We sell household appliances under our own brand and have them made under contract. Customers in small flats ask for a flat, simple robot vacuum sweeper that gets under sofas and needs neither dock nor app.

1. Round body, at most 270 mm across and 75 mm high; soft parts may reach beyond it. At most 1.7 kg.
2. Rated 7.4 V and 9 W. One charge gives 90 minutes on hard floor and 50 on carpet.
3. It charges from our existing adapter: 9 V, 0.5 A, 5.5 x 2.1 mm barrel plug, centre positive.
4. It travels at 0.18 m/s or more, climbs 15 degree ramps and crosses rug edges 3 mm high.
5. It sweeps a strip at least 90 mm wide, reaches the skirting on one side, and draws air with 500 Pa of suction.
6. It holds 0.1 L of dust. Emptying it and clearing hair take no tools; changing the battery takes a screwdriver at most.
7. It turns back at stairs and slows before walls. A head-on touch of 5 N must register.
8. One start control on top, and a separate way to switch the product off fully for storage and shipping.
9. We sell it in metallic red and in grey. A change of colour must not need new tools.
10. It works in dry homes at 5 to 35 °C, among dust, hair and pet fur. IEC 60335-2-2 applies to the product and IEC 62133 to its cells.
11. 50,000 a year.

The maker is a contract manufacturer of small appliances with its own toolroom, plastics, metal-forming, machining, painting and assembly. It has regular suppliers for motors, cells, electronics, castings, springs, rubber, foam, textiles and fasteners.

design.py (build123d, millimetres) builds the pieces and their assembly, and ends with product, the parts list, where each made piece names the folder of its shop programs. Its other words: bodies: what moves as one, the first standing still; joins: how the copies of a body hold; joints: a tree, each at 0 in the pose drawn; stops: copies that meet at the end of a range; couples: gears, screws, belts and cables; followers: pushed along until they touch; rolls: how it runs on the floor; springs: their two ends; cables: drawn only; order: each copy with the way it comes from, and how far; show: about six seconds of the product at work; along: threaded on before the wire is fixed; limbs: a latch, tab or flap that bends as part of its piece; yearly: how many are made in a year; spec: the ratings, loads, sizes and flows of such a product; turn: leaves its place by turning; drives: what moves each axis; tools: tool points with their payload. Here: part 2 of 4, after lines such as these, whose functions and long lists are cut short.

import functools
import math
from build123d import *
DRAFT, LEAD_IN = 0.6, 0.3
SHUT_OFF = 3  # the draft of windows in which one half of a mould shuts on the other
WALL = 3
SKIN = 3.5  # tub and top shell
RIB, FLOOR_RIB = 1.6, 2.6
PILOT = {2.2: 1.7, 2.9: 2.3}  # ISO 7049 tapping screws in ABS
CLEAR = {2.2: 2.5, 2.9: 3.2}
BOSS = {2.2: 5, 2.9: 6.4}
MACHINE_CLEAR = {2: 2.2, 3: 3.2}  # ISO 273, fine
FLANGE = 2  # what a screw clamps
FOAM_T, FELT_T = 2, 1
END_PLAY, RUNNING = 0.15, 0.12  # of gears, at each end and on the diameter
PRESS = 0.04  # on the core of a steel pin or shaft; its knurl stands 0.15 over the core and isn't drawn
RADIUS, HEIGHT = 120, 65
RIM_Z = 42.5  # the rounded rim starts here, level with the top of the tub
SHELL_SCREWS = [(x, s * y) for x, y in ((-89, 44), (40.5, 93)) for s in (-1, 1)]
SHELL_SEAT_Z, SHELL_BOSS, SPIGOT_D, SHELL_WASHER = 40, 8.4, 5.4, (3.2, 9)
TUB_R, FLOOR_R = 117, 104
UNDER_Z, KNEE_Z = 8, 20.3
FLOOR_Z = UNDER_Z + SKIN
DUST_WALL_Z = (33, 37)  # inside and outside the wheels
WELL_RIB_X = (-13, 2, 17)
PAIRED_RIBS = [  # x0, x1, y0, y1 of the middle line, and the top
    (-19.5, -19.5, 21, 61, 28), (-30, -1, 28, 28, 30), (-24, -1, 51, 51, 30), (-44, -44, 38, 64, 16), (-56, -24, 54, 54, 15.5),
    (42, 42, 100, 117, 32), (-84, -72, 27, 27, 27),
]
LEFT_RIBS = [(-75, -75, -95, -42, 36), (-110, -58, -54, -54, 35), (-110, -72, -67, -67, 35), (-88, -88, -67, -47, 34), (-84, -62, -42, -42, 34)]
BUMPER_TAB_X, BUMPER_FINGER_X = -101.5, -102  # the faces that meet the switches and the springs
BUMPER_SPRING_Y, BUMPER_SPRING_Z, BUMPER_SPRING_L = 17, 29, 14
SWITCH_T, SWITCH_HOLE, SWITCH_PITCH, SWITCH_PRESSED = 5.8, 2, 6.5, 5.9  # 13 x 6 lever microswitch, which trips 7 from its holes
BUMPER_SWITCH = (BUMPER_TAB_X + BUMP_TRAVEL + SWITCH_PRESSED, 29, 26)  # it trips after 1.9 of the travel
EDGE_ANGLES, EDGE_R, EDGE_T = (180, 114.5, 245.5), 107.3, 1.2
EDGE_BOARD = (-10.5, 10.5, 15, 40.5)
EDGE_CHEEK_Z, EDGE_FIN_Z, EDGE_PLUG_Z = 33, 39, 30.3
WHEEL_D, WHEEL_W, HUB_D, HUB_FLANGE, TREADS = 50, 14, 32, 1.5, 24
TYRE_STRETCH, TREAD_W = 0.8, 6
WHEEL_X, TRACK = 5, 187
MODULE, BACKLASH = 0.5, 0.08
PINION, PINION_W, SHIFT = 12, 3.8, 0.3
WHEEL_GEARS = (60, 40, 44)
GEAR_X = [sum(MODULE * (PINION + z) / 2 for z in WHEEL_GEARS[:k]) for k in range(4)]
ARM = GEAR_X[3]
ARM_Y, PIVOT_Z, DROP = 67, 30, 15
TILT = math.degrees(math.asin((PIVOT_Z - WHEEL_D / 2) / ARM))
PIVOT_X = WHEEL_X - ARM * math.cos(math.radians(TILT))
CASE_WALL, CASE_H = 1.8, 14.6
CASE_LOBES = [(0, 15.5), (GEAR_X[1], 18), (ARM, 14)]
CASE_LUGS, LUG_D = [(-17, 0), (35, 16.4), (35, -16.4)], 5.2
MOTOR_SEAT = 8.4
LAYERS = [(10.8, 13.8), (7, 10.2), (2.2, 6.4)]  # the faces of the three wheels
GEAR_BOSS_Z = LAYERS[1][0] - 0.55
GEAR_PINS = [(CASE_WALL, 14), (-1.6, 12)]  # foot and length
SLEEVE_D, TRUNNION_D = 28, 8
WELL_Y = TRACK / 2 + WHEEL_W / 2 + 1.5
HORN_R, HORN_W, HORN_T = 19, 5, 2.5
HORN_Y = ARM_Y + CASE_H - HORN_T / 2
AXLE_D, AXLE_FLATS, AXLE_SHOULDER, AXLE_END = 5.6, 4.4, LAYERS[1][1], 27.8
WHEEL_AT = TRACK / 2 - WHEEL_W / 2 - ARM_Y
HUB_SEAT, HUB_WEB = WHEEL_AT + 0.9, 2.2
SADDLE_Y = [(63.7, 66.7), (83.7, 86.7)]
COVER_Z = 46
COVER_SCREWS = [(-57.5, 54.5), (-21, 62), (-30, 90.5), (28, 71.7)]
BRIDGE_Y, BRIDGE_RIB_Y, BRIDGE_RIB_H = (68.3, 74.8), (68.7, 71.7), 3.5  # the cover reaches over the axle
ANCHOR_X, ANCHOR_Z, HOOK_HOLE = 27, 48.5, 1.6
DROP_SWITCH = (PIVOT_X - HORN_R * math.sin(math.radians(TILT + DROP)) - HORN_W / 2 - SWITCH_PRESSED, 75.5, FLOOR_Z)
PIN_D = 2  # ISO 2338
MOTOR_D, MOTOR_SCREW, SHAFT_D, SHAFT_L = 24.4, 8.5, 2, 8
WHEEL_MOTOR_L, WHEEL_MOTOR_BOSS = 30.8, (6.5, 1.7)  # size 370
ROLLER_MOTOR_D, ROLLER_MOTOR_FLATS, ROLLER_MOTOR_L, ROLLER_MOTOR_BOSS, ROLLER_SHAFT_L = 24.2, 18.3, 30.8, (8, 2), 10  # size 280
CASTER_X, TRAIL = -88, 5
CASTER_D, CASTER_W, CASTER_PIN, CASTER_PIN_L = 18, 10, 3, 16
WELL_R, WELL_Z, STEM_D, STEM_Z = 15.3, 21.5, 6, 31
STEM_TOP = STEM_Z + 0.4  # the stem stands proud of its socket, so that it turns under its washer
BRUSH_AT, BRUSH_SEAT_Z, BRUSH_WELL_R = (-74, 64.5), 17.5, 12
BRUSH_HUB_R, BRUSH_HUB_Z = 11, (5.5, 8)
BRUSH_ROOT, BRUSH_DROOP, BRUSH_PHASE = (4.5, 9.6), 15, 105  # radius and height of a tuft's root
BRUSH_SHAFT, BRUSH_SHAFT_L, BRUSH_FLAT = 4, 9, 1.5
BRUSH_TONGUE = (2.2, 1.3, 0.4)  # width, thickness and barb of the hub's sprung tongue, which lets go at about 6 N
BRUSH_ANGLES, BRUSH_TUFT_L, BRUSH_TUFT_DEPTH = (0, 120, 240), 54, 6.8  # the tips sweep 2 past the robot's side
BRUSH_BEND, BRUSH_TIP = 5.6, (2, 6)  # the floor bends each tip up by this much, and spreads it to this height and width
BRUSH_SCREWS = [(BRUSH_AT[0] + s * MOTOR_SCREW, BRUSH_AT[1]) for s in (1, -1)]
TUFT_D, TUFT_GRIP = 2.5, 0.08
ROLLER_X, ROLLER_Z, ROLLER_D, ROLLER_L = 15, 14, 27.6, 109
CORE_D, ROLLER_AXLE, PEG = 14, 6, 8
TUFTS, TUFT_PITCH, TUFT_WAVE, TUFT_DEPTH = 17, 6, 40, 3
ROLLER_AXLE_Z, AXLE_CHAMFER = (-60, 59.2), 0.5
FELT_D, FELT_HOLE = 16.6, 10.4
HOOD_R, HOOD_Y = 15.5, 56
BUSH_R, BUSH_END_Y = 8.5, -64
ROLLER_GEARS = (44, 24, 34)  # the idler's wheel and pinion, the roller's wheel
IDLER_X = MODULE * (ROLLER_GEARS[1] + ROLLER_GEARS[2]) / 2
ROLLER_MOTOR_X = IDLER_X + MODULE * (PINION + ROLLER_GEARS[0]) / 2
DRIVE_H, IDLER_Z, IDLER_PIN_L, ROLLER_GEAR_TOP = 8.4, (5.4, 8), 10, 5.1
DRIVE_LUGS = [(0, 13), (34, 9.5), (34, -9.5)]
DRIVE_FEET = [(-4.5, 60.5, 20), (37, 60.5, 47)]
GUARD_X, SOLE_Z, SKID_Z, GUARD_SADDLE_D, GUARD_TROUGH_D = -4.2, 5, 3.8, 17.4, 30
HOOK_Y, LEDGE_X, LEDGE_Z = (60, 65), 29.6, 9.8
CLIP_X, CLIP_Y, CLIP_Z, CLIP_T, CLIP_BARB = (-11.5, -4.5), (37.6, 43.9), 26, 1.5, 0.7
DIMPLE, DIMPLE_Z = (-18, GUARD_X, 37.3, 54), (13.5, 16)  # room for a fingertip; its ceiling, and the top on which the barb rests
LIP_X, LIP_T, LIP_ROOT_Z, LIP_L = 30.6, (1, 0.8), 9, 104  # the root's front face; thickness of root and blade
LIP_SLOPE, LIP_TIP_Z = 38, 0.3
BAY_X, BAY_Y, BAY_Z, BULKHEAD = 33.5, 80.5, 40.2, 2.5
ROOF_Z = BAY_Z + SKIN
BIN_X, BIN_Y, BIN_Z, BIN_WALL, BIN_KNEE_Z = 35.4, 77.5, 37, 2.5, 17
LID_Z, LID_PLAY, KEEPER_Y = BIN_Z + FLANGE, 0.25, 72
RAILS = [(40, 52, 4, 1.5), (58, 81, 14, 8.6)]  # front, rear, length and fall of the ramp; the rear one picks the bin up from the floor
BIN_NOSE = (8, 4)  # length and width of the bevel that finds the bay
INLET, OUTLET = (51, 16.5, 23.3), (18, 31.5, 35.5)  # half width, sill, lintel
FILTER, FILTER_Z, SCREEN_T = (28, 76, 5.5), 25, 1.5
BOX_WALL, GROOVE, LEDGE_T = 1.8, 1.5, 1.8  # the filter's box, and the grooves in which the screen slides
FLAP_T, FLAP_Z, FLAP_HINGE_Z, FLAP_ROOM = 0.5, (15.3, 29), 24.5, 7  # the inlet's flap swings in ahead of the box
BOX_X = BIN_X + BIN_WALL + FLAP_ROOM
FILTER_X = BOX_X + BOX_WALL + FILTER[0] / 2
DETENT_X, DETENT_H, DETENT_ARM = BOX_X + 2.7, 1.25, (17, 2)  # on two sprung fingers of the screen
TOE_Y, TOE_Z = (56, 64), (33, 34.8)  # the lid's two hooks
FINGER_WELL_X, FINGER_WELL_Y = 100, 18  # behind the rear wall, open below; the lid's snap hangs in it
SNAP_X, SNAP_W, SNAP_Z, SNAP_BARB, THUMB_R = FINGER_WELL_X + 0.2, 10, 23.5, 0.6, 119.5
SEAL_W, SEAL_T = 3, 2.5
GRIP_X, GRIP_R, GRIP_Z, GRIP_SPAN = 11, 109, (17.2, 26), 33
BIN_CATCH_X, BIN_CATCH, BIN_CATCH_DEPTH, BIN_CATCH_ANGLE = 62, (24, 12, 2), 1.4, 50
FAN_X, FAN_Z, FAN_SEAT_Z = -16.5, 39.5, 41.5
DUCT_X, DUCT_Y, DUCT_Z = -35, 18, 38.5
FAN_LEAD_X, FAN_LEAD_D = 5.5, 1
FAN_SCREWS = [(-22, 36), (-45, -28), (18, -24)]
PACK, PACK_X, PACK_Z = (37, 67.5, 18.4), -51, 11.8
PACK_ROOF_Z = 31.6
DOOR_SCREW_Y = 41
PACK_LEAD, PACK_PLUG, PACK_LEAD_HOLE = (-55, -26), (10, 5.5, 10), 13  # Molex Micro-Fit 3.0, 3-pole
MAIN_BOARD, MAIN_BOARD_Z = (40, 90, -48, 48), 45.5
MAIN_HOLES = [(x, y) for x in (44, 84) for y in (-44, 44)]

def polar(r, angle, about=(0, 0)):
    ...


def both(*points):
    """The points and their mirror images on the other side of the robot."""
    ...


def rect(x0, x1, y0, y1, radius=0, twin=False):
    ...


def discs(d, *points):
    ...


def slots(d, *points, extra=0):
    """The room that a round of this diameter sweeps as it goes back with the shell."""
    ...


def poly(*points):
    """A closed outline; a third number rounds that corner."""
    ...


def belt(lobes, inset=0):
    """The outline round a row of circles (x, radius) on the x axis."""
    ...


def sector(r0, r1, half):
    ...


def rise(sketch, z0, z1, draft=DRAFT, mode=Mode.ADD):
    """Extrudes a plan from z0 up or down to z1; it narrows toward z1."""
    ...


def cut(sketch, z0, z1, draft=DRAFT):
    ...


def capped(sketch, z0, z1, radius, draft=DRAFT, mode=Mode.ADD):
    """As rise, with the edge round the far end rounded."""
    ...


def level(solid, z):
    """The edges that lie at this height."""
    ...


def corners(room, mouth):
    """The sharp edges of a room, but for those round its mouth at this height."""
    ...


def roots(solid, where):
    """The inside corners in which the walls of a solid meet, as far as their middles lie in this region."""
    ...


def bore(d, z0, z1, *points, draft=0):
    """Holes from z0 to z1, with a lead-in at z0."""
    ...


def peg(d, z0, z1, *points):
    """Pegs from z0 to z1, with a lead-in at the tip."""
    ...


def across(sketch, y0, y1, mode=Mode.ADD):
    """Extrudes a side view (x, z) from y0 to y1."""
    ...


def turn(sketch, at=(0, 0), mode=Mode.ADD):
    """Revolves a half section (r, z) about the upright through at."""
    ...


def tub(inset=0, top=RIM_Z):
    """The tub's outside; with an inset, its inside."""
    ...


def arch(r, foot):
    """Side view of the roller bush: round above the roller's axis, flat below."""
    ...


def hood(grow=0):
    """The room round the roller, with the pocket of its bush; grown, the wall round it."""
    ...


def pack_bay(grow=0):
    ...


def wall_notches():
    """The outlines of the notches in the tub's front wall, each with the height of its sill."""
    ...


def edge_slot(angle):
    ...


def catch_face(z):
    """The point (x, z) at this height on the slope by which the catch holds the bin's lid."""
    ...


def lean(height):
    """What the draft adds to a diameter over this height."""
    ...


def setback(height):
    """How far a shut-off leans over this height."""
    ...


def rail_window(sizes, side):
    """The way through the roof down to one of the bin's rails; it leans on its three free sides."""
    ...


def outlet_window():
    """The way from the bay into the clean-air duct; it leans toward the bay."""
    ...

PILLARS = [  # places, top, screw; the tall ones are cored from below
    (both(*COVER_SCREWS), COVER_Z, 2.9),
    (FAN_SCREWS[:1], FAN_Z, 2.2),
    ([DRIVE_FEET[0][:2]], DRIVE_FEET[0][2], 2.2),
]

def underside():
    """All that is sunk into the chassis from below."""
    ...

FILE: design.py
def make_chassis():
    bin_bay = rect(BAY_X - BULKHEAD, RADIUS + 5, -BAY_Y - SKIN, BAY_Y + SKIN)
    with BuildPart() as chassis:
        add(tub())
        add(tub(SKIN), mode=Mode.SUBTRACT)
        with BuildPart():  # the walls of duct, bays and wells
            rise(rect(DUCT_X - WALL, BAY_X - 1, -DUCT_Y - WALL - 0.3, DUCT_Y + WALL + 0.3, 2), UNDER_Z, ROOF_Z)  # clean-air duct
            cut(rect(DUCT_X, BAY_X + 1, -DUCT_Y, DUCT_Y, 2), ROOF_Z, UNDER_Z)
            rise(bin_bay, UNDER_Z, ROOF_Z)
            add(hood(WALL))
            capped(pack_bay(2.5), UNDER_Z, PACK_ROOF_Z + WALL, 3.5)
            capped(discs(2 * (WELL_R + WALL), (CASTER_X, 0)), UNDER_Z, WELL_Z + WALL, 1.5 * WALL)
            rise(discs(STEM_D + 4.6, (CASTER_X, 0)), WELL_Z, STEM_Z)
            add(tub(1, HEIGHT), mode=Mode.INTERSECT)
        fillet(roots(chassis.part, lambda p: p.X < BAY_X and abs(p.Y) < HOOD_Y - 1), WALL / 2)
        with BuildPart(mode=Mode.SUBTRACT):  # the duct's seal lies flat up to the bulkhead
            rise(rect(DUCT_X - 5, BAY_X, -DUCT_Y - 6, DUCT_Y + 6), DUCT_Z, ROOF_Z, 0)
            cut(bin_bay, UNDER_Z, ROOF_Z)
        with BuildPart():  # the wheel arms' saddles, and the dust walls of the wheel wells with their ribs
            for (y0, y1), r in zip(SADDLE_Y, (SLEEVE_D / 2 + 3, TRUNNION_D / 2 + 3)):
                rise(rect(PIVOT_X - r - 3.5, PIVOT_X + r, y0 - 0.1, y1 + 0.1, twin=True), UNDER_Z, PIVOT_Z)
            rise(rect(-27.5, 33, WELL_Y, WELL_Y + WALL, twin=True), UNDER_Z, DUST_WALL_Z[1])
            for x, y in ((-27.5, 91), (31, BAY_Y + 1)):
                rise(rect(x, x + WALL, y, TUB_R, twin=True), UNDER_Z, DUST_WALL_Z[0])
            for x in WELL_RIB_X:
                rise(rect(x - FLOOR_RIB / 2, x + FLOOR_RIB / 2, WELL_Y + 1, TUB_R, twin=True), UNDER_Z, DUST_WALL_Z[0])
            add(tub(1, HEIGHT), mode=Mode.INTERSECT)
        saddles = [level(chassis, FLOOR_Z).sort_by_distance(p)[0] for p in both((PIVOT_X, SADDLE_Y[0][0], FLOOR_Z), (PIVOT_X, SADDLE_Y[1][1], FLOOR_Z))]
        fillet(saddles + roots(chassis.part, lambda p: abs(p.Y) > WELL_Y + 0.1 and p.Z < DUST_WALL_Z[0] - 0.5), 1)
        with BuildPart():  # all else that stands on the floor
            rise(rect(PACK_X - 6, PACK_X + 6, 34, DOOR_SCREW_Y + 6, 2, twin=True), UNDER_Z, PACK_Z + 2.2)
            rise(discs(2 * (BRUSH_WELL_R + 2.2), BRUSH_AT), UNDER_Z, BRUSH_SEAT_Z)
            rise(slots(SHELL_WASHER[1] + 4.8, *SHELL_SCREWS), UNDER_Z, SHELL_SEAT_Z)
            for places, top, screw in PILLARS:
                rise(discs(BOSS[screw] + lean(top - UNDER_Z), *places), UNDER_Z, top)
            for (x, y), half, reach, top in ((COVER_SCREWS[3], 2.9, 4, ROOF_Z), (SHELL_SCREWS[3], 4.8, -7.5, DUST_WALL_Z[0])):  # two pairs are tied to the walls beside them
                rise(rect(x, x + reach, y - half, y + half, twin=True), UNDER_Z, top - 0.5)
            rise(discs(BOSS[2.2], *FAN_SCREWS[1:]), ROLLER_Z + HOOD_R, FAN_Z)
            x0, x1, y0, y1 = DIMPLE
            rise(rect(x0 - 2.5, x1 + WALL, y0 - 2.5, y1 + 2.5, twin=True), UNDER_Z, DIMPLE_Z[1])
            rise(discs(BOSS[2.2], *both((PACK_X, DOOR_SCREW_Y))), PACK_Z, PACK_Z + 6.6)
            rise(rect(-20, -9, 60.4, 63.4, twin=True), UNDER_Z, DUST_WALL_Z[0])  # inner dust walls
            with BuildPart():
                for ribs, twin in ((PAIRED_RIBS, True), (LEFT_RIBS, False)):
                    for x0, x1, y0, y1, top in ribs:
                        rise(rect(x0 - FLOOR_RIB / 2, x1 + FLOOR_RIB / 2, y0 - FLOOR_RIB / 2, y1 + FLOOR_RIB / 2, twin=twin), UNDER_Z, top)
            y = HORN_Y - HORN_T / 2 - 0.4  # hooks of the wheel springs
            rise(rect(ANCHOR_X - 3.4, BAY_X - 1.5, y, y + FLOOR_RIB, twin=True), UNDER_Z, ANCHOR_Z + 2.5)
            cut(rect(ANCHOR_X, ANCHOR_X + 1.4, y - 1, y + 4, twin=True), ANCHOR_Z + 2.5, ANCHOR_Z - 0.4, 0)
            for a in EDGE_ANGLES:  # cheeks that hold an edge board, and a fin between its lamps and receivers
                rise(Rot(Z=a) * rect(EDGE_R - 1.8, TUB_R, EDGE_BOARD[1] - 1.9, EDGE_BOARD[1] + 2.1, twin=True), UNDER_Z, EDGE_CHEEK_Z)
                rise(Rot(Z=a) * rect(EDGE_R + EDGE_T + 0.1, TUB_R, -1.1, 1.1), UNDER_Z, EDGE_FIN_Z)
            x, y, top = BUMPER_FINGER_X, BUMPER_SPRING_Y, BUMPER_SPRING_Z + 3  # cradles of the bumper springs, with lips that keep them in
            seat = x + BUMPER_SPRING_L
            rise(rect(seat - 0.2, seat + 2.6, y - 5.1, y + 5.1, twin=True), UNDER_Z, top)
            for side in (-1, 1):
                rise(rect(x - 2.1, seat + 1, y + side * 2.6, y + side * 5.1, twin=True), UNDER_Z, top)
                rise(rect(x - 2.1, x - 0.1, y + side * 1.15, y + side * 4, twin=True), UNDER_Z, top)
            for bed in (x + 4.5, x + 9.5):
                rise(rect(bed, bed + 2, y - 4, y + 4, twin=True), UNDER_Z, BUMPER_SPRING_Z - 2.6)
            x, y, z = BUMPER_SWITCH
            rise(rect(x - 1.6, x + 1.6, y - 5.2, y + 5.2, twin=True), UNDER_Z, z)
            add(tub(1, HEIGHT), mode=Mode.INTERSECT)
        for x, y, z in (DROP_SWITCH, BUMPER_SWITCH):
            peg(SWITCH_HOLE - 0.1, z, z + 5, *both((x, y - SWITCH_PITCH / 2), (x, y + SWITCH_PITCH / 2)))
        rise(discs(BOSS[2.2], *MAIN_HOLES), ROOF_Z, MAIN_BOARD_Z, 0)
        rise(discs(BOSS[2.2], DRIVE_FEET[1]), ROOF_Z, DRIVE_FEET[1][2])
        add(underside(), mode=Mode.SUBTRACT)
        for outline, sill in wall_notches():
            cut(outline, RIM_Z, sill)
        for a in EDGE_ANGLES:
            cut(edge_slot(a), EDGE_CHEEK_Z, EDGE_BOARD[2])
        cut(discs(25.8, BRUSH_AT), RIM_Z, BRUSH_SEAT_Z)  # room for the side brush's motor
        cut(rect(LEDGE_X - 1, BAY_X - BULKHEAD - 0.05, HOOK_Y[0] - 0.2, HOOK_Y[1] + 0.2, twin=True), FLOOR_Z, LEDGE_Z, 0)
        for (y0, y1), d in zip(SADDLE_Y, (SLEEVE_D, TRUNNION_D)):
            for side in (-1, 1):
                across(discs(d + 0.2, (PIVOT_X, PIVOT_Z)), side * (y0 - 0.3), side * (y1 + 0.3), Mode.SUBTRACT)
        add([outlet_window(), *[rail_window(sizes, side) for sizes in RAILS for side in (-1, 1)]], mode=Mode.SUBTRACT)
        cut(rect(FAN_LEAD_X - FAN_LEAD_D - 0.1, FAN_LEAD_X + FAN_LEAD_D + 0.1, -DUCT_Y - 4, -DUCT_Y + 1), DUCT_Z, DUCT_Z - FAN_LEAD_D, 0)  # the fan's leads fill it, under the seal
        x, (length, width, thickness), tip = BIN_CATCH_X, BIN_CATCH, LID_Z - BIN_CATCH_DEPTH  # a tongue in the roof holds the bin
        root, half = x - length, width / 2
        cut(rect(root, x + 6.5, -half - 1.5, half + 1.5), ROOF_Z, BAY_Z, 0)
        rise(rect(root, x + 5, -half, half), BAY_Z, BAY_Z + thickness, 0)
        across(poly(catch_face(BAY_Z), catch_face(tip), (x + 2, tip), (x + 5, BAY_Z)), -half, half)
        for places, extra in ((SHELL_SCREWS[:2], -0.3), (SHELL_SCREWS[2:], 0.3)):  # the ends of the front slots stop the shell
            cut(slots(SPIGOT_D + 0.3, *places, extra=extra), SHELL_SEAT_Z, SHELL_SEAT_Z - FLANGE, 0)
        bore(PILOT[2.9], COVER_Z, COVER_Z - 9, *both(*COVER_SCREWS), draft=DRAFT)
        for places, top, depth in ((FAN_SCREWS, FAN_Z, 6.1), *(([p], p[2], 5.6) for p in DRIVE_FEET)):
            bore(PILOT[2.2], top, top - depth, *places, draft=DRAFT)
        bore(PILOT[2.2], MAIN_BOARD_Z, BAY_Z, *MAIN_HOLES)
        cut(discs(7.2, BRUSH_AT), BRUSH_SEAT_Z, BRUSH_SEAT_Z - FLANGE, 0)
        cut(discs(MACHINE_CLEAR[3], *BRUSH_SCREWS), BRUSH_SEAT_Z, BRUSH_SEAT_Z - FLANGE, 0)
        cut(discs(PACK_LEAD_HOLE, PACK_LEAD), PACK_ROOF_Z + WALL, PACK_ROOF_Z, 0)
    return chassis.part


def make_battery_door():
    with BuildPart() as door:
        rise(pack_bay(-0.3), UNDER_Z, UNDER_Z + WALL, 0)
        rise(rect(PACK_X - 3.6, PACK_X + 3.6, 30, DOOR_SCREW_Y + 3.6, 3, twin=True), PACK_Z, UNDER_Z)
        for y in (0, 15):
            rise(rect(PACK_X - 16, PACK_X + 16, y + 4, y + 4 + RIB, twin=True), UNDER_Z + WALL, PACK_Z, 0)
        cut(discs(5, *both((PACK_X, DOOR_SCREW_Y))), UNDER_Z, UNDER_Z + FLANGE, 0)
        cut(discs(CLEAR[2.2], *both((PACK_X, DOOR_SCREW_Y))), UNDER_Z, PACK_Z, 0)
    return door.part


def make_battery_pad():
    with BuildPart() as pad:
        rise(rect(-16, 16, -18, 18, 3), 0, FOAM_T, 0)
    return pad.part


# Gears

def teeth(count, shift=0, gap_on_x=False):
    """An involute gear of 20 degrees, with a tooth or a gap on the x axis."""
    pitch, alpha = MODULE * count / 2, math.radians(20)
    base, tip, root = pitch * math.cos(alpha), pitch + MODULE * (1 + shift), pitch - MODULE * (1.25 - shift)
    involute = lambda a: math.tan(a) - a
    thick = MODULE * (math.pi / 2 + 2 * shift * math.tan(alpha)) - BACKLASH / 2
    half = lambda r: math.degrees(thick / (2 * pitch) + involute(alpha) - involute(math.acos(min(base / r, 1))))
    start, step = base if base > root + 0.15 else root, 360 / count
    flank = [start, (2 * start + tip) / 3, tip]
    edges = []
    for k in range(count):
        a = step * (k + 0.5 * gap_on_x)
        for side in (-1, 1):
            edges.append(Edge.make_three_point_arc(*[polar(r, a + side * half(r)) for r in flank]))
            if start > root:
                edges.append(Edge.make_line(polar(root, a + side * half(root)), polar(base, a + side * half(base))))
        edges.append(Edge.make_three_point_arc(polar(tip, a - half(tip)), polar(tip, a), polar(tip, a + half(tip))))
        edges.append(Edge.make_three_point_arc(polar(root, a + half(root)), polar(root, a + step / 2), polar(root, a + step - half(root))))
    face = Face(Wire(edges))
    return face if face.normal_at().Z > 0 else -face


def web(count, hub, z0, z1):
    """Thins a wheel between its hub and its rim."""
    rim = MODULE * count / 2 - 2.4
    turn(poly((hub, z0), (hub + 0.3, z1), (rim - 0.3, z1), (rim, z0)), mode=Mode.SUBTRACT)


def make_motor_pinion():
    with BuildPart() as pinion:
        rise(teeth(PINION, SHIFT), 0, PINION_W, 0)
        bore(SHAFT_D - PRESS, 0, PINION_W)
    return pinion.part


def stepped_gear(stage, foot, top):
    """The wheel of one stage with the pinion of the next under it."""
    z0, z1 = LAYERS[stage]
    with BuildPart() as gear:
        rise(teeth(WHEEL_GEARS[stage], -SHIFT, True), z0, z1, 0)
        rise(teeth(PINION, SHIFT), foot, z0, 0)
        rise(discs(4.6), z0, top, 0)
        web(WHEEL_GEARS[stage], 2.8, z1, z1 - 1.2)
        bore(PIN_D + RUNNING, foot, top)
    return gear.part


def make_first_gear():
    return stepped_gear(0, GEAR_BOSS_Z + END_PLAY, CASE_H - END_PLAY)


def make_second_gear():
    return stepped_gear(1, CASE_WALL + END_PLAY, LAYERS[0][0] - 0.25)


def axle_end(grow=0):
    with BuildSketch() as s:
        Circle(AXLE_D / 2 + grow)
        Rectangle(AXLE_FLATS + 2 * grow, 10, mode=Mode.INTERSECT)
    return s.sketch


def make_axle_gear():
    z0, z1 = LAYERS[2]
    with BuildPart() as gear:
        rise(teeth(WHEEL_GEARS[2], -SHIFT, True), z0, z1)
        web(WHEEL_GEARS[2], 3.6, z1, z1 - 1)
        r = AXLE_D / 2
        journal = [(r - LEAD_IN, 0.1), (r, 0.1 + LEAD_IN), (r, CASE_WALL + END_PLAY)]
        hub = [(4, CASE_WALL + END_PLAY), (4, z0), (3.35, z0 + 1), (3.25, AXLE_SHOULDER)]
        turn(poly((0, 0.1), *journal, *hub, (r + 0.02, AXLE_SHOULDER), (r - 0.07, HUB_SEAT), (0, HUB_SEAT)))
        rise(axle_end(-0.07), HUB_SEAT, AXLE_END)
        chamfer(gear.edges().group_by(Axis.Z)[-1], LEAD_IN)
        cut(discs(3), 0, AXLE_SHOULDER, 1.8)
        bore(1.95, AXLE_END, AXLE_END - 5.8, draft=DRAFT)
    return gear.part


# Wheel modules

def make_gearbox_case():
    plate = MOTOR_SEAT + FLANGE
    with BuildPart() as case:
        rise(belt(CASE_LOBES), CASE_H, 0)
        capped(belt(CASE_LOBES, CASE_WALL), CASE_H, CASE_WALL, CASE_WALL / 2, mode=Mode.SUBTRACT)
        rise(discs(SLEEVE_D - 0.1), CASE_WALL, plate)  # the motor's pocket
        rise(discs(SLEEVE_D + 0.05), 0, -5)
        fillet(level(case, 0).sort_by_distance((0, 0, 0))[0], 0.5)  # as much as the saddle's edge leaves free
        rise(discs(5, (GEAR_X[1], 0)), CASE_WALL, GEAR_BOSS_Z)
        rise(discs(5, (GEAR_X[2], 0)), 0, -2.6, 0)
        rise(discs(LUG_D, *CASE_LUGS), CASE_H, CASE_H - 7)
        with BuildSketch() as horns:  # the upper one takes the spring, the lower one trips the drop switch
            SlotCenterToCenter(2 * HORN_R, HORN_W, rotation=90)
            add(belt(CASE_LOBES, 1), mode=Mode.SUBTRACT)
        rise(horns.sketch, CASE_H - HORN_T, CASE_H, 0)
        cut(discs(HOOK_HOLE, (0, HORN_R), (0, -HORN_R)), 0, CASE_H, 0)
        bore(MOTOR_D + 0.5, -5, MOTOR_SEAT, draft=DRAFT)
        fillet(level(case, MOTOR_SEAT), 0.8)
        cut(discs(WHEEL_MOTOR_BOSS[0] + 0.1), 0, CASE_H, 0)
        cut(discs(MACHINE_CLEAR[3], (0, MOTOR_SCREW), (0, -MOTOR_SCREW)), 0, CASE_H, 0)
        bore(PIN_D - PRESS, GEAR_BOSS_Z, GEAR_PINS[0][0], (GEAR_X[1], 0))
        bore(PIN_D - PRESS, CASE_WALL, GEAR_PINS[1][0], (GEAR_X[2], 0))
        bore(AXLE_D + 0.15, CASE_WALL, 0, (ARM, 0))
        bore(PILOT[2.2], CASE_H, CASE_H - 5.6, *CASE_LUGS)
    return case.part


def make_gearbox_lid():
    top = CASE_H + CASE_WALL
    with BuildPart() as lid:
        rise(belt(CASE_LOBES), CASE_H, top, 0)
        rise(discs(LUG_D, *CASE_LUGS), CASE_H, top, 0)
        rise(discs(TRUNNION_D + 0.05), top, top + 4.4)
        rise(discs(4.6, (GEAR_X[1], 0)), top, top + 0.8, 0)
        rise(discs(9, (ARM, 0)), top, WHEEL_AT + 0.6, 0)
        rise(discs(9, (ARM, 0)), CASE_H, AXLE_SHOULDER + END_PLAY)
        cut(discs(4.4), CASE_H, top + 3)
        bore(PIN_D + 0.04, CASE_H, sum(GEAR_PINS[0]) + 0.2, (GEAR_X[1], 0))
        bore(AXLE_D + 0.22, AXLE_SHOULDER + END_PLAY, WHEEL_AT + 1, (ARM, 0), draft=DRAFT)
        cut(discs(CLEAR[2.2], *CASE_LUGS), CASE_H, top, 0)
    return lid.part


def make_wheel_hub():
    z0, z1, r = WHEEL_AT, WHEEL_AT + WHEEL_W, HUB_D / 2
    with BuildPart() as hub:
        inside = [(0, HUB_SEAT), (4.8, HUB_SEAT), (4.9, AXLE_END, HUB_WEB / 2), (r - 2.6, AXLE_END, HUB_WEB / 2), (r - 2.4, z0)]
        rim = [(r + HUB_FLANGE, z0), (r + HUB_FLANGE, z0 + HUB_FLANGE), (r + 0.1, z0 + HUB_FLANGE, HUB_FLANGE / 2), (r - 0.06, z1, 0.5)]
        turn(poly(*inside, *rim, (r - 2.3, z1), (r - 2.7, AXLE_END + HUB_WEB, HUB_WEB / 2), (0, AXLE_END + HUB_WEB)))
        for a in range(30, 390, 60):
            rise(Rot(Z=a) * rect(4.2, r - 1.5, -0.8, 0.8), AXLE_END, z0 + 1.5)
        cut(axle_end(0.02), HUB_SEAT, AXLE_END)
        cut(discs(CLEAR[2.2]), z0, z1, 0)
    return hub.part


def make_tyre():
    z0, z1, r = WHEEL_AT, WHEEL_AT + WHEEL_W, WHEEL_D / 2
    with BuildPart() as tyre:
        seat = (HUB_D - TYRE_STRETCH) / 2
        rebate = seat + HUB_FLANGE
        turn(poly((seat, z0 + HUB_FLANGE, HUB_FLANGE / 2), (rebate, z0 + HUB_FLANGE), (rebate, z0), (r, z0, 1), (r, z1, 2.5), (seat, z1)))
        for phase, (a, b) in enumerate(((z0, z0 + TREAD_W), (z1 - TREAD_W, z1))):  # two staggered rows of tread
            with BuildSketch(Plane.XY.offset(a)):
                with PolarLocations(r, TREADS, start_angle=180 / TREADS * phase):
                    Rectangle(2.6, 2.2)
            extrude(amount=b - a, mode=Mode.SUBTRACT)
    return tyre.part


def case_flank(x):
    """Side view of a point on the gearbox's back, with the arm up."""
    (_, _), (xa, ra), (xb, rb) = CASE_LOBES
    slope = math.radians(TILT) + math.asin((ra - rb) / (xb - xa))
    return x, WHEEL_D / 2 + (rb - 0.1) / math.cos(slope) - (x - WHEEL_X) * math.tan(slope)


def make_wheel_cover(side):
    """Closes both saddles of a wheel module, and stops its swing both ways: upward by a ribbed bridge right over the axle."""
    tilt, drop, top = math.radians(TILT), math.radians(TILT + DROP), COVER_Z + FLANGE
    horn = PIVOT_X + (COVER_Z - PIVOT_Z) * math.tan(tilt) - HORN_W / 2 / math.cos(tilt) - 0.8
    lug_x, lug_z = PIVOT_X + CASE_LUGS[0][0] * math.cos(drop), PIVOT_Z - CASE_LUGS[0][0] * math.sin(drop) + LUG_D / 2
    (near, far), (rib_near, rib_far), end = BRIDGE_Y, BRIDGE_RIB_Y, COVER_SCREWS[3][0]
    bridge = [(-16.5, 57.5, 3), (-4, near), (end + 3.3, near, 2), (end + 3.3, far, 2), (-9, far), (-17.5, 66.5)]
    outline = [(-61.2, 51, 3), (-53.5, 51, 3), (-48, 57.5), *bridge, (-33, 66.5), (-37, far), (horn, far),
               (horn, 84.5), (-25.5, 84.5, 1), (-25.5, 95, 3), (-44, 92, 3), (-61.2, 81, 3)]
    mirrored = lambda points: [(p[0], side * p[1], *p[2:]) for p in points]
    with BuildPart() as cover:
        across(poly((-8, COVER_Z), (-8, COVER_Z - 1), case_flank(WHEEL_X - 3), case_flank(WHEEL_X + 3), (end - 5, COVER_Z - 3), (end - 5, COVER_Z)), -RADIUS, RADIUS)
        rise(rect(-10, end, side * rib_near, side * rib_far), COVER_Z, PIVOT_Z, mode=Mode.INTERSECT)
        rise(poly(*mirrored(outline)), COVER_Z, top, 0)
        spine = [(-15.5, 61.5), (-6.5, rib_near), (end - 3.3, rib_near), (end - 3.3, rib_far), (-7.5, rib_far), (-17.3, 63.9)]
        rise(poly(*mirrored(spine)), top, top + BRIDGE_RIB_H)
        for (y0, y1), d, half in zip(((63.7, 66.2), (84.6, 87)), (SLEEVE_D, TRUNNION_D), (SLEEVE_D / 2 + 1.6, TRUNNION_D / 2 + 2)):
            rise(rect(PIVOT_X - half - 0.4, PIVOT_X + min(half, 14.2), side * y0, side * y1), COVER_Z, PIVOT_Z + 3 * (d > 10) + 0.1)
            across(discs(d + 0.2, (PIVOT_X, PIVOT_Z)), side * (y0 - 1), side * (y1 + 1), Mode.SUBTRACT)
        rise(rect(lug_x - 1.2, lug_x + 1.2, side * 75, side * 81.5), COVER_Z, lug_z)
        cut(discs(CLEAR[2.9], *mirrored(COVER_SCREWS)), COVER_Z, COVER_Z + FLANGE, 0)
    return cover.part


def make_left_wheel_cover():
    return make_wheel_cover(-1)


def make_right_wheel_cover():
    return make_wheel_cover(1)


def coil(outer, wire, length):
    with BuildPart() as spring:
        Cylinder(outer / 2, length, align=(Align.CENTER, Align.CENTER, Align.MIN))
        Cylinder(outer / 2 - wire, length, align=(Align.CENTER, Align.CENTER, Align.MIN), mode=Mode.SUBTRACT)
    return spring.part


HOOK_X = PIVOT_X + HORN_R * math.sin(math.radians(TILT)) + HOOK_HOLE / 2
# From the horn's hole to the post's notch: 5.4 N as fitted, or 2.2 N at the tyre, which keeps its grip at the foot of a ramp.
# The arm leaves its stop only when its wheel pushes with 3.5 N, more than the rated 3.2 N, so the brushes stay on the floor.
WHEEL_SPRING = dict(wire=0.5, outer=4, active_coils=74, free_length=44, initial_tension=1.4, fitted_length=round(ANCHOR_X - HOOK_X, 1), ends="hooks")
SPRING_Y = HORN_Y - HORN_T / 2 - WHEEL_SPRING["outer"] / 2  # it has side hooks, so its coils lie beside horn and post
BUMPER_SPRING = dict(wire=0.3, outer=5, active_coils=12, free_length=23, fitted_length=BUMPER_SPRING_L, ends="closed")  # 0.6 N each


def make_wheel_spring():
    return coil(*(WHEEL_SPRING[k] for k in ("outer", "wire", "fitted_length")))


def make_bumper_spring():
    return coil(*(BUMPER_SPRING[k] for k in ("outer", "wire", "fitted_length")))


# Caster: the fork's origin is on the floor under the swivel

def make_caster_fork():
    crown_z, axle, y = CASTER_D + 0.7, CASTER_D / 2, CASTER_W / 2 + 0.3
    with BuildPart() as fork:
        rise(rect(-6, TRAIL + 4, -y - 2.7, y + 2.7, 2), crown_z, WELL_Z - 0.5, 0)
        for side in (-1, 1):
            with BuildPart():
                across(poly((-3.8, crown_z), (TRAIL - 2.6, axle - 3.2, 2), (TRAIL + 2.7, axle - 3.2, 2), (TRAIL + 2.9, crown_z)), side * (y - 1), side * (y + 4))
                rise(rect(-10, 15, side * (y - 0.1), side * (y + 2.7)), crown_z, 0, mode=Mode.INTERSECT)
        turn(poly((0, WELL_Z - 0.5), (4.6, WELL_Z - 0.5), (4.6, WELL_Z), (STEM_D / 2, WELL_Z), (STEM_D / 2 - 0.1, STEM_Z - 0.2), (STEM_D / 2 - 0.5, STEM_TOP), (0, STEM_TOP)))
        bore(PILOT[2.2], STEM_TOP, STEM_Z - 7)
        cut(discs(2.8), crown_z, STEM_Z - 8)
        across(discs(CASTER_PIN - PRESS, (TRAIL, axle)), -10, 10, Mode.SUBTRACT)
    return fork.part


def make_caster_roller():
    r, h, eye = CASTER_D / 2, CASTER_W / 2, CASTER_PIN / 2 + 0.06
    with BuildPart() as roller:
        with BuildSketch(Plane.XZ):
            with BuildLine():
                ThreePointArc((r - 1.2, -h), (r, 0), (r - 1.2, h))
                Polyline((r - 1.2, h), (r - 2.8, h), (r - 3, 1), (3.5, 1), (3.3, h), (eye, h), (eye, -h), (3.3, -h), (3.5, -1), (r - 3, -1), (r - 2.8, -h), (r - 1.2, -h))
            make_face()
        revolve(axis=Axis.Z)
    return roller.part


# Side brush

def d_shaft(grow=0):
    with BuildSketch() as s:
        Circle(BRUSH_SHAFT / 2 + grow)
        add(rect(BRUSH_FLAT + grow, 5, -5, 5), mode=Mode.SUBTRACT)
    return s.sketch


BRUSH_TUFTS = [Rot(Z=a) * Pos(BRUSH_ROOT[0], 0, BRUSH_ROOT[1]) * Rot(Y=90 + BRUSH_DROOP) for a in BRUSH_ANGLES]


def make_brush_hub(drilled=True):
    """A round saucer, which rides over edges, with a rib for each tuft."""
    (z0, z1), r = BRUSH_HUB_Z, BRUSH_HUB_R
    with BuildPart() as hub:
        turn(poly((0, z0), (r - 0.1, z0, 1.5), (r, z1), (4.2, z1), (3.9, BRUSH_SEAT_Z - 3.2), (0, BRUSH_SEAT_Z - 3.2)))
        for a in BRUSH_ANGLES:
            rise(Rot(Z=a) * rect(3, r - 0.2, -2.2, 2.2, 0.8), z1, BRUSH_ROOT[1] + 2.3)
        width, thickness, barb = BRUSH_TONGUE
        half, face, top = width / 2, -BRUSH_SHAFT / 2 - 0.1, BRUSH_SEAT_Z - 3.2
        cut(rect(-5, -0.8, -half - 0.6, half + 0.6), BRUSH_SEAT_Z, z1, 0)  # room for the tongue, opposite the shaft's flat
        cut(d_shaft(RUNNING / 2), BRUSH_SEAT_Z, BRUSH_SEAT_Z - BRUSH_SHAFT_L, 0)
        nose = [(face - 0.2, top), (face + barb, top - 0.7), (face + barb, top - 1), (face, top - 1 - barb)]
        across(poly((face - thickness, z1 - 1), (face - thickness, top), *nose, (face, z1 - 1)), -half, half)
        cut(rect(face, -1, -half, half), z0, z1 + 0.4, 0)  # for the blade of steel that forms the barb
        if drilled:
            with Locations(*BRUSH_TUFTS):
                Cylinder(TUFT_D / 2, 9, align=(Align.CENTER, Align.CENTER, Align.MIN), mode=Mode.SUBTRACT)
    return hub.part


def tuft(root, length, tip):
    """A bundle of nylon bristles, which spreads from the mouth of its hole."""
    r = (TUFT_D + TUFT_GRIP) / 2
    with BuildPart() as bundle:
        turn(poly((0, 0), (r, 0), (r, root), (tip / 2, length), (0, length)))
    return bundle.part


def make_brush_tuft():
    """A straight bundle, drawn as the floor bends and spreads it; its own x points down."""
    r, root = (TUFT_D + TUFT_GRIP) / 2, BRUSH_TUFT_DEPTH + 1
    with BuildPart() as bundle:
        for s in (0, 0.25, 0.5, 0.75, 1):
            with BuildSketch(Plane((-BRUSH_BEND * s * s * (3 - s) / 2, 0, root + s * (BRUSH_TUFT_L - root)), (0, 1, 0), (0, 0, 1))):
                Ellipse(r + s * (BRUSH_TIP[1] / 2 - r), r + s * (BRUSH_TIP[0] / 2 - r))
        loft()
        extrude(bundle.faces().sort_by(Axis.Z)[0], amount=root)
    return bundle.part


# Roller and its drive

ROLLER_TUFTS = [
    Pos(Z=TUFT_PITCH * (k - (TUFTS - 1) / 2)) * Rot(Z=row + TUFT_WAVE * math.sin(2 * math.pi * k / (TUFTS - 1))) * Pos(X=CORE_D / 2 - TUFT_DEPTH) * Rot(Y=90)
    for row in (0, 180) for k in range(TUFTS)
]


def make_roller_axle():
    with BuildPart() as axle:
        rise(discs(ROLLER_AXLE), *ROLLER_AXLE_Z, 0)
        chamfer(axle.edges().sort_by(Axis.Z)[0], AXLE_CHAMFER)
    return axle.part


def make_roller_core(drilled=True):
    h, r = ROLLER_L / 2, CORE_D / 2
    with BuildPart() as core:
        turn(poly((0, -h), (8, -h + 0.1), (8, -h + 2.5), (r, -h + 3), (r, h - 3), (8, h - 2.5), (8, h - 0.1), (0, h)))
        rise(Rot(Z=45) * rect(-PEG / 2, PEG / 2, -PEG / 2, PEG / 2, 1.4), h - 1, ROLLER_AXLE_Z[1], 0)
        chamfer(core.edges().group_by(Axis.Z)[-1], LEAD_IN)
        cut(discs(ROLLER_AXLE), *ROLLER_AXLE_Z, 0)
        if drilled:
            with Locations(*ROLLER_TUFTS):
                Cylinder(TUFT_D / 2, 5, align=(Align.CENTER, Align.CENTER, Align.MIN), mode=Mode.SUBTRACT)
    return core.part


def make_felt_washer():
    with BuildPart() as washer:
        rise(discs(FELT_D), 0, FELT_T, 0)
        cut(discs(FELT_HOLE), 0, FELT_T, 0)
    return washer.part


def make_roller_bush():
    """Its own z runs along -y, from the face toward the roller."""
    with BuildPart() as bush:
        outline = Pos(-ROLLER_X, -ROLLER_Z) * arch(BUSH_R - 0.2, UNDER_Z)
        rise(outline, 0, 4.5)
        cut(Pos(-ROLLER_X, -ROLLER_Z) * arch(BUSH_R - 1.8, UNDER_Z + 1.5), 4.5, 1.6, 0)
        rise(discs(9.6), 1.6, 4.5, 0)
        rise(discs(9.6), 0, -1, 0)
        bore(ROLLER_AXLE + 0.12, -1, 4.5)
    return bush.part


def drive_outline(inset=0):
    with BuildSketch() as s:
        add(belt([(0, 11), (IDLER_X, 13.6)], inset))
        add(poly((IDLER_X, -13.6 + inset), (37.2 - inset, -13.6 + inset, 3.4 - inset), (37.2 - inset, 13.6 - inset, 3.4 - inset), (IDLER_X, 13.6 - inset)))
    return s.sketch


def make_roller_gear_case():
    with BuildPart() as case:
        rise(drive_outline(), 0, DRIVE_H)
        rise(rect(UNDER_Z - ROLLER_Z, HOOD_R + WALL, -15.6, 15.7), 0, RIB, 0)  # closes the end of the hood
        cut(drive_outline(RIB), DRIVE_H, RIB)
        rise(discs(4.8, *DRIVE_LUGS), RIB, DRIVE_H)
        for x, y, z in DRIVE_FEET:
            u, v, w = z - ROLLER_Z, x - ROLLER_X, y - HOOD_Y
            way = math.copysign(1, v)
            rise(rect(u, u + FLANGE, way * 11.5, v + way * 3.5), 0, w + 3.3)
            cut(rect(u - 1, u + 3, v - CLEAR[2.2] / 2, v + CLEAR[2.2] / 2), w + 3.3, w - CLEAR[2.2] / 2)
        bore(12.7, RIB, 0)
        bore(PIN_D - PRESS, RIB, 0, (IDLER_X, 0))
        cut(discs(ROLLER_MOTOR_BOSS[0] + 0.1, (ROLLER_MOTOR_X, 0)), 0, RIB, 0)
        cut(discs(MACHINE_CLEAR[2], *both((ROLLER_MOTOR_X, MOTOR_SCREW))), 0, RIB, 0)
        bore(PILOT[2.2], DRIVE_H, DRIVE_H - 5.8, *DRIVE_LUGS)
    return case.part


def make_roller_gear_lid():
    top = DRIVE_H + RIB
    with BuildPart() as lid:
        rise(drive_outline(0.1), DRIVE_H, top, 0)
        rise(discs(4.7, DRIVE_LUGS[0]), DRIVE_H, top, 0)
        bore(4.15, DRIVE_H, top)
        bore(PIN_D + 0.04, DRIVE_H, top, (IDLER_X, 0))
        bore(SHAFT_D + 0.5, DRIVE_H, top, (ROLLER_MOTOR_X, 0))
        cut(discs(CLEAR[2.2], *DRIVE_LUGS), DRIVE_H, top, 0)
    return lid.part


def make_idler_gear():
    with BuildPart() as gear:
        rise(teeth(ROLLER_GEARS[1]), RIB + END_PLAY, IDLER_Z[0], 0)
        rise(teeth(ROLLER_GEARS[0], -SHIFT, True), *IDLER_Z, 0)
        rise(discs(4.6), IDLER_Z[1], DRIVE_H - END_PLAY, 0)
        turn(poly((2.2, RIB), (2.4, IDLER_Z[0]), (3.8, IDLER_Z[0]), (4, RIB)), mode=Mode.SUBTRACT)
        bore(PIN_D + RUNNING, RIB + END_PLAY, DRIVE_H)
    return gear.part


def make_roller_gear():
    half = PEG / 2 + 0.18
    with BuildPart() as gear:
        rise(teeth(ROLLER_GEARS[2], 0, True), RIB + 0.2, ROLLER_GEAR_TOP)
        rise(discs(12.5), 0.1, RIB + 0.2, 0)
        rise(discs(5.4), ROLLER_GEAR_TOP, DRIVE_H - END_PLAY)
        peg(4, DRIVE_H - END_PLAY, DRIVE_H + RIB)
        cut(Rot(Z=45) * rect(-half, half, -half, half, 1.3), 0.1, 3.5, 1.5)
    return gear.part


def guard_mouth():
    return rect(ROLLER_X - 13.6, ROLLER_X + 13.9, 3.8 - HOOD_Y, HOOD_Y - 3.8)


def clip_section(side):
    """A clip from the front (y, z): it rises from the guard, bends over, and comes down past its barb as a tab."""
    (near, far), seat, low = CLIP_Y, DIMPLE_Z[1] + 0.05, UNDER_Z - FLANGE
    barb = [(far, seat + 3), (far + 0.1 + CLIP_BARB, seat + 0.5), (far + 0.1 + CLIP_BARB, seat), (far, seat)]
    outside = [(near, low), (near + 0.25, CLIP_Z, 2.6), (far - 0.1, CLIP_Z, 2.6), *barb, (far - 0.12, low + 0.5)]
    inside = [(far - CLIP_T, low + 0.5), (far - CLIP_T - 0.2, CLIP_Z - CLIP_T, 1.2), (near + CLIP_T + 0.3, CLIP_Z - CLIP_T, 1.2), (near + CLIP_T + 0.1, low)]
    return poly(*[(side * y, *rest) for y, *rest in outside + inside])

def make_roller_guard():
    """The suction mouth, ramped at the front and on two skids; it also keeps the roller's bush in its pocket."""
    end, plate, land = HOOD_Y - 0.5, UNDER_Z - FLANGE, UNDER_Z - 0.8
    heel, toe = LEDGE_X - 0.45, LEDGE_Z + 0.1
    with BuildPart() as guard:
        sole = [(GUARD_X, UNDER_Z), (GUARD_X, land), (ROLLER_X - 14.5, SOLE_Z), (BAY_X - 0.2, SOLE_Z)]
        ramp = [(BAY_X + 0.05, INLET[1]), (ROLLER_X + 15.3, INLET[1]), (ROLLER_X + 15, ROLLER_Z - 1), (ROLLER_X + 13, UNDER_Z)]
        across(poly(*sole, *ramp), -end - 1, end + 1)
        for side in (-1, 1):
            skid = poly((ROLLER_X - 14, SOLE_Z), (ROLLER_X - 8, SKID_Z), (ROLLER_X + 8, SKID_Z), (ROLLER_X + 14, SOLE_Z))
            stop = poly((ROLLER_X - 15.4, UNDER_Z), (ROLLER_X - 15.3, UNDER_Z + 2.5), (ROLLER_X - 13, UNDER_Z + 2.5), (ROLLER_X - 13, UNDER_Z))  # keeps the hooks on their ledges
            for outline in (skid, stop):
                across(outline, side * (end - 3.2), side * (end + 1))
        with BuildPart(mode=Mode.INTERSECT):
            for z, draft in ((0, DRAFT), (INLET[1], SHUT_OFF)):
                rise(rect(-20, 50, -end, end), UNDER_Z, z, draft)
        across(discs(GUARD_TROUGH_D, (ROLLER_X, ROLLER_Z)), -end + 3.3, end - 3.3, Mode.SUBTRACT)
        cut(guard_mouth(), 0, UNDER_Z + 1)
        across(discs(GUARD_SADDLE_D, (ROLLER_X, ROLLER_Z)), -end - 1, end + 1, Mode.SUBTRACT)
        cut(rect(LIP_X - 0.07, LIP_X + LIP_T[0] + 0.07, -LIP_L / 2 - 0.2, LIP_L / 2 + 0.2), SOLE_Z, LIP_ROOT_Z)
        apron = lambda front, rear: poly((front, UNDER_Z), (front, land), (front + 3, plate), (rear, plate), (rear, UNDER_Z))
        across(apron(CLIP_X[0] - 3, 0), -CLIP_Y[0] - CLIP_T - 0.1, CLIP_Y[0] + CLIP_T + 0.1)
        across(apron(GUARD_X, heel), BUSH_END_Y - 1.5, -end - 0.2)
        across(apron(GUARD_X, 4), -end - 2, -end + 2)
        rise(rect(ROLLER_X - 5, ROLLER_X + 5, BUSH_END_Y + 0.5, BUSH_END_Y + 3.5), UNDER_Z, UNDER_Z + 5)
        hook = poly((heel - 2, UNDER_Z), (heel - 1.9, toe + 1.4), (heel + 1.55, toe + 1.4), (heel + 1.55, toe), (heel + 0.05, toe), (heel, UNDER_Z))
        for side in (-1, 1):
            across(poly((heel - 3.6, UNDER_Z), (heel - 3.6, plate), (heel - 2.4, SOLE_Z), (heel, SOLE_Z), (heel, UNDER_Z)), side * (end - 1), side * HOOK_Y[1])
            with BuildPart():
                across(hook, side * HOOK_Y[0], side * HOOK_Y[1])
                extrude(Plane.YZ.offset(CLIP_X[0] - 1) * clip_section(side), amount=CLIP_X[1] - CLIP_X[0] + 2)
                with BuildPart(mode=Mode.INTERSECT):
                    rise(rect(*CLIP_X, -HOOD_Y, HOOD_Y), plate, CLIP_Z, SHUT_OFF)
                    rise(rect(ROLLER_X, BAY_X, *HOOK_Y, twin=True), UNDER_Z, ROLLER_Z)
    return guard.part


def lip_section():
    """Side view of the lip: its root stands in a slot of the guard, and its blade folds forward under the sole at an edge."""
    (root, blade), slope = LIP_T, math.radians(LIP_SLOPE)
    knee = (LIP_X + root, SOLE_Z - 0.4)
    tip = (knee[0] - (knee[1] - LIP_TIP_Z) / math.tan(slope), LIP_TIP_Z)
    throat = (LIP_X, knee[1] - root * math.tan(slope) + blade / math.cos(slope))
    return [(LIP_X, LIP_ROOT_Z), throat, polar(blade, LIP_SLOPE + 90, tip), tip, knee, (LIP_X + root, LIP_ROOT_Z)]


def make_lip():
    with BuildPart() as lip:
        across(poly(*lip_section()), -LIP_L / 2, LIP_L / 2)
    return lip.part


# Bin

def bin_plan(half, front):
    """Straight sides behind a bevelled nose."""
    side = [(front, half - BIN_NOSE[1]), (front + BIN_NOSE[0], half), (RADIUS + 9, half)]
    return poly(*side, *[(x, -y) for x, y in side[::-1]])


def bin_body(inset=0):
    """The bin's outside; with an inset, its inside."""
    slant = inset * 0.4
    with BuildPart() as solid:
        turn(poly((0, UNDER_Z + inset), (TUB_R - 9.5 - slant, UNDER_Z + inset), (TUB_R - 0.6 - inset, BIN_KNEE_Z + slant), (TUB_R - inset, BIN_Z), (0, BIN_Z)))
        rise(bin_plan(BIN_Y - inset, BIN_X + (inset or -0.8)), BIN_Z, UNDER_Z, mode=Mode.INTERSECT)
    return solid.part


def bin_top(half, radius, front):
    with BuildSketch() as s:
        Circle(radius)
        add(bin_plan(half, front), mode=Mode.INTERSECT)
    return s.sketch


def bin_windows():
    """Inlet and outlet, seen from the rear (y, z)."""
    with BuildSketch() as s:
        add([rect(-half, half, z0, z1, 1.5) for half, z0, z1 in (INLET, OUTLET)])
    return s.sketch


def toe_slots():
    """The slots for the lid's hooks, seen from the rear (y, z)."""
    with BuildSketch() as s:
        add([rect(side * (TOE_Y[0] - 0.15), side * (TOE_Y[1] + 0.15), TOE_Z[0] - 0.15, TOE_Z[1] + 0.3) for side in (-1, 1)])
    return s.sketch


def finger_well(grow=0):
    return rect(FINGER_WELL_X - grow, RADIUS + 9, -FINGER_WELL_Y - grow, FINGER_WELL_Y + grow, BIN_WALL / 2 + grow)


def well_mouth():
    """What is sunk into the bin from below: the way in for two fingers, and the groove under which the lid snaps."""
    with BuildPart() as mouth:
        rise(finger_well(), UNDER_Z - 1, BIN_KNEE_Z)
        with BuildPart():
            rise(rect(FINGER_WELL_X - 3, FINGER_WELL_X + 3, -SNAP_W / 2 - 2, SNAP_W / 2 + 2), UNDER_Z - 1, SNAP_Z, SHUT_OFF)
            rise(finger_well(0.9), UNDER_Z - 1, SNAP_Z, mode=Mode.INTERSECT)
    return mouth.part


def lid_window():
    half, z0, z1 = OUTLET
    return rect(-half, half, z0 + 0.1, z1, 1.5)


def make_bin():
    with BuildPart() as box:
        add(bin_body())
        with BuildPart():  # the rear wall runs on across the bay
            turn(poly((TUB_R - BIN_WALL, BIN_KNEE_Z), (TUB_R - 0.6, BIN_KNEE_Z), (TUB_R, BIN_Z), (TUB_R - BIN_WALL - 0.3, BIN_Z)))
            rise(rect(BIN_X, RADIUS + 9, BIN_Y - 1.2, BAY_Y - 0.6, twin=True), BIN_Z, UNDER_Z, mode=Mode.INTERSECT)
        with BuildPart():  # flanges that run on the rails
            rise(bin_plan(BAY_Y - 0.6, BIN_X), BIN_Z - FLANGE, BIN_Z, 0)
            rise(rect(BIN_X, 85, -BAY_Y, BAY_Y), UNDER_Z, BIN_Z, 0, Mode.INTERSECT)
        with BuildPart(mode=Mode.SUBTRACT) as dirt:  # the room for the dirt, and the walled finger well
            add(bin_body(BIN_WALL))
            cut(finger_well(BIN_WALL + 0.5), UNDER_Z, BIN_Z)
            fillet(corners(dirt, BIN_Z), BIN_WALL / 2)
        with BuildPart(mode=Mode.SUBTRACT) as well:
            rise(finger_well(), BIN_Z, UNDER_Z)
            add(bin_body(BIN_WALL), mode=Mode.INTERSECT)
            fillet(corners(well, BIN_Z), BIN_WALL / 2)
        add(well_mouth(), mode=Mode.SUBTRACT)
        face = poly((0, 0), (BIN_X - lean(BIN_Z) / 2, 0), (BIN_X, BIN_Z), (0, BIN_Z))  # the sealing face leans as the bulkhead does
        across(face, -RADIUS, RADIUS, Mode.SUBTRACT)
        for openings in (bin_windows(), toe_slots()):
            extrude(Plane.YZ.offset(BIN_X - 1) * openings, amount=BIN_WALL + 2, mode=Mode.SUBTRACT)
    return box.part


FLAP_PLANE = Plane((BIN_X + BIN_WALL + lean(BIN_Z) / 2, 0, 0), (0, 1, 0), (math.cos(math.radians(DRAFT)), 0, math.sin(math.radians(DRAFT))))


def make_bin_flap():
    # Bonded to the bin's wall over the inlet; a row of slots is its hinge, the fan's draught opens it, and it keeps the dirt in
    with BuildPart() as flap:
        with BuildSketch(FLAP_PLANE):
            add(rect(-INLET[0] - 1, INLET[0] + 1, *FLAP_Z, 1))
            with Locations((0, FLAP_HINGE_Z)), GridLocations(17, 0, 6, 1):
                Rectangle(15, 2, mode=Mode.SUBTRACT)
        extrude(amount=FLAP_T)
    return flap.part


def make_bin_grip():
    """The dark crescent by which the bin is pulled out."""
    z0, z1 = GRIP_Z
    with BuildPart() as grip:
        turn(poly((0, z0), (GRIP_R - 0.1, z0, 0.6), (GRIP_R, z0 + 3), (GRIP_R - 0.15, z1, 0.6), (0, z1)), (GRIP_X, 0))
        rise(sector(100, 130, GRIP_SPAN), z0, z1, 0, Mode.INTERSECT)
        turn(poly((0, z0 - 1), (TUB_R - 0.6, z0 - 1), (TUB_R - 0.6, BIN_KNEE_Z), (TUB_R, BIN_Z), (0, BIN_Z)), mode=Mode.SUBTRACT)
    return grip.part


def filter_plan(grow=0):
    return rect(FILTER_X - FILTER[0] / 2 - grow, FILTER_X + FILTER[0] / 2 + grow, -FILTER[1] / 2 - grow, FILTER[1] / 2 + grow)


def screen_grooves():
    """Both grooves of the screen, which open toward the front."""
    y = FILTER[1] / 2
    with BuildPart() as grooves:
        mouths = [rect(s * (y - 1), s * (y + GROOVE + 0.5), FILTER_Z - SCREEN_T - 0.35, FILTER_Z + 0.5) for s in (-1, 1)]
        for mouth in mouths:
            extrude(Plane.YZ.offset(BOX_X - 0.5) * mouth, amount=FILTER[0] + BOX_WALL + 0.65, taper=DRAFT)
    return grooves.part


def lid_duct():
    """The way of the clean air, from the filter's box to the bin's outlet."""
    with BuildPart() as duct:
        extrude(Plane.YZ.offset(BIN_X + BIN_WALL - 0.5) * lid_window(), amount=FLAP_ROOM + BOX_WALL + 2.7, taper=DRAFT)
    return duct.part


def snap_window():
    """It lies over the lid's barb, for the tapered blade of steel that forms it."""
    grow = setback(LID_Z - SNAP_Z)
    return rect(SNAP_X - SNAP_BARB - 0.35 - grow, SNAP_X + grow, -SNAP_W / 2 - grow, SNAP_W / 2 + grow)


def make_bin_lid():
    # With the box that holds the filter, and a duct that lies on the bin's wall; it hooks in at the front and snaps at the rear with 9 N
    under, inside, foot = LID_Z - BIN_WALL, BIN_WALL + LID_PLAY, FILTER_Z - SCREEN_T - LEDGE_T
    front, end, x = BIN_X + BIN_WALL, FILTER[1] / 2 + GROOVE + BOX_WALL + 0.5, SNAP_X
    with BuildPart() as lid:
        rise(bin_top(BAY_Y - 0.6, TUB_R, BIN_X), BIN_Z, LID_Z, 0)
        rise(rect(TUB_R - 5, THUMB_R, -9, 9, 2), BIN_Z, LID_Z, 0)  # thumb tab
        with BuildPart() as underneath:  # the skirt, which locates it in the bin; the box and the duct
            rise(bin_top(BIN_Y - inside, TUB_R - inside - 0.1, BIN_X + inside), BIN_Z, BIN_Z - 3, 0)
            cut(bin_top(BIN_Y - inside - 2, TUB_R - inside - 2, BIN_X + inside + 2), under, BIN_Z - 3, 0)
            rise(rect(BOX_X, 2 * FILTER_X - BOX_X, -end, end), BIN_Z, foot)
            rise(rect(front, BOX_X + 1, -OUTLET[0] - 2, OUTLET[0] + 2), BIN_Z, OUTLET[1] - BOX_WALL)
            fillet(level(underneath, under), BIN_WALL / 2)
            cut(finger_well(inside + 0.3), BIN_Z, BIN_Z - 3, 0)
            cut(rect(TUB_R - 9, TUB_R, -FINGER_WELL_Y - inside - 1.5, FINGER_WELL_Y + inside + 1.5), BIN_Z, BIN_Z - 3, 0)  # clear of the bin's rounded corners
        rise(rect(BIN_X + 0.9, BIN_X + inside + 2, *TOE_Y, twin=True), *TOE_Z, 0)
        with BuildPart():
            barb = [(x, SNAP_Z), (x - SNAP_BARB - 0.05, SNAP_Z - 0.5), (x - SNAP_BARB - 0.05, SNAP_Z - 1), (x + 0.4, SNAP_Z - 2.8)]
            root = x + setback(BIN_Z - SNAP_Z)
            back = [(x + 1.5, SNAP_Z - 2.8), (root + 1.6, BIN_Z, 0.8), (root + 3, BIN_Z), (root + 3, BIN_Z + 1), (x + setback(BIN_Z + 1 - SNAP_Z), BIN_Z + 1)]
            across(poly(*barb, *back), -SNAP_W, SNAP_W)
            rise(rect(x - 3, x + 5, -SNAP_W / 2, SNAP_W / 2), BIN_Z + 1, BIN_KNEE_Z, mode=Mode.INTERSECT)
        cut(snap_window(), LID_Z, BIN_Z, SHUT_OFF)
        cut(filter_plan(0.25), foot, FILTER_Z + FILTER[2])
        capped(filter_plan(-1.2), FILTER_Z + FILTER[2], under, 0.9, mode=Mode.SUBTRACT)
        cut(rect(BOX_X - 1, FILTER_X, -FILTER[1] / 2 - 0.2, FILTER[1] / 2 + 0.2), foot, FILTER_Z + 0.1)  # the screen slides in under the box's front wall
        cut(rect(DETENT_X + 0.35, DETENT_X + 3.6, FILTER[1] / 2 - 1, end + 1, twin=True), foot, FILTER_Z + 0.2)  # and its fingers click into these notches
        add([screen_grooves(), lid_duct()], mode=Mode.SUBTRACT)
        floor, half = LID_Z - BIN_CATCH_DEPTH - 0.1, BIN_CATCH[1] / 2 + 0.8  # the catch's pocket
        across(poly(catch_face(LID_Z), catch_face(floor), (BIN_CATCH_X + 3, floor), (BIN_CATCH_X + 6, LID_Z)), -half, half, Mode.SUBTRACT)
    return lid.part


def make_screen():
    # The coarse screen under the filter; two sprung fingers keep it in its grooves with 5 N
    end, front, (length, width) = FILTER[1] / 2 + GROOVE - 0.1, BOX_X + 0.3, DETENT_ARM
    with BuildPart() as screen:
        with BuildSketch(Plane.XY.offset(FILTER_Z)):
            add(rect(front, FILTER_X + FILTER[0] / 2, -end, end))
            add(rect(front - 3, front + 3, -8, 8, 2))  # pull tab
            for side in (-1, 1):
                add(poly(*[(DETENT_X + x, side * (end + y)) for x, y in ((0, 0), (1.2, DETENT_H), (1.6, DETENT_H), (3.4, 0))]))
            add(rect(front - 1, front + length, end - width - 1.3, end - width, twin=True), mode=Mode.SUBTRACT)
            with Locations((FILTER_X, 0)), GridLocations(12.5, 2.8, 2, 25):
                Rectangle(11, 1.5, mode=Mode.SUBTRACT)
        extrude(amount=-SCREEN_T)
    return screen.part


def make_filter(pleats=18):
    w, l, h = FILTER
    zigzag = [(-l / 2 + l * k / (2 * pleats), 0.2 if k % 2 else h - 0.8) for k in range(2 * pleats + 1)]
    with BuildPart() as pleated:
        rise(rect(-w / 2, w / 2, -l / 2, l / 2), 0, h, 0)
        cut(rect(-w / 2 + 1.3, w / 2 - 1.3, -l / 2 + 1.3, l / 2 - 1.3), 0, h, 0)
        extrude(Plane.YZ * poly(*zigzag, *[(y, z + 0.6) for y, z in zigzag[::-1]]), amount=w / 2 - 1, both=True)
    return pleated.part


def make_bin_seal():
    # Open-cell polyurethane foam of 3 kPa on the bin's face, round both openings, squeezed by a third: its own x runs along y, its y upward
    (_, sill, lintel), (half, _, top) = INLET, OUTLET
    wide, narrow, low, shoulder = HOOD_Y + SEAL_W, half + SEAL_W + 0.5, sill - SEAL_W, lintel + SEAL_W + 1.2
    side = [(wide, low, 2), (wide, shoulder, 2), (narrow, shoulder), (narrow, top + SEAL_W, 2)]
    with BuildPart() as seal:
        rise(poly(*side, *[(-y, *rest) for y, *rest in side[::-1]]), 0, SEAL_T, 0)
        cut(rect(0.5 - HOOD_Y, HOOD_Y - 0.5, sill, lintel + 1, 1.5), 0, SEAL_T, 0)
        cut(bin_windows(), 0, SEAL_T, 0)
    return seal.part
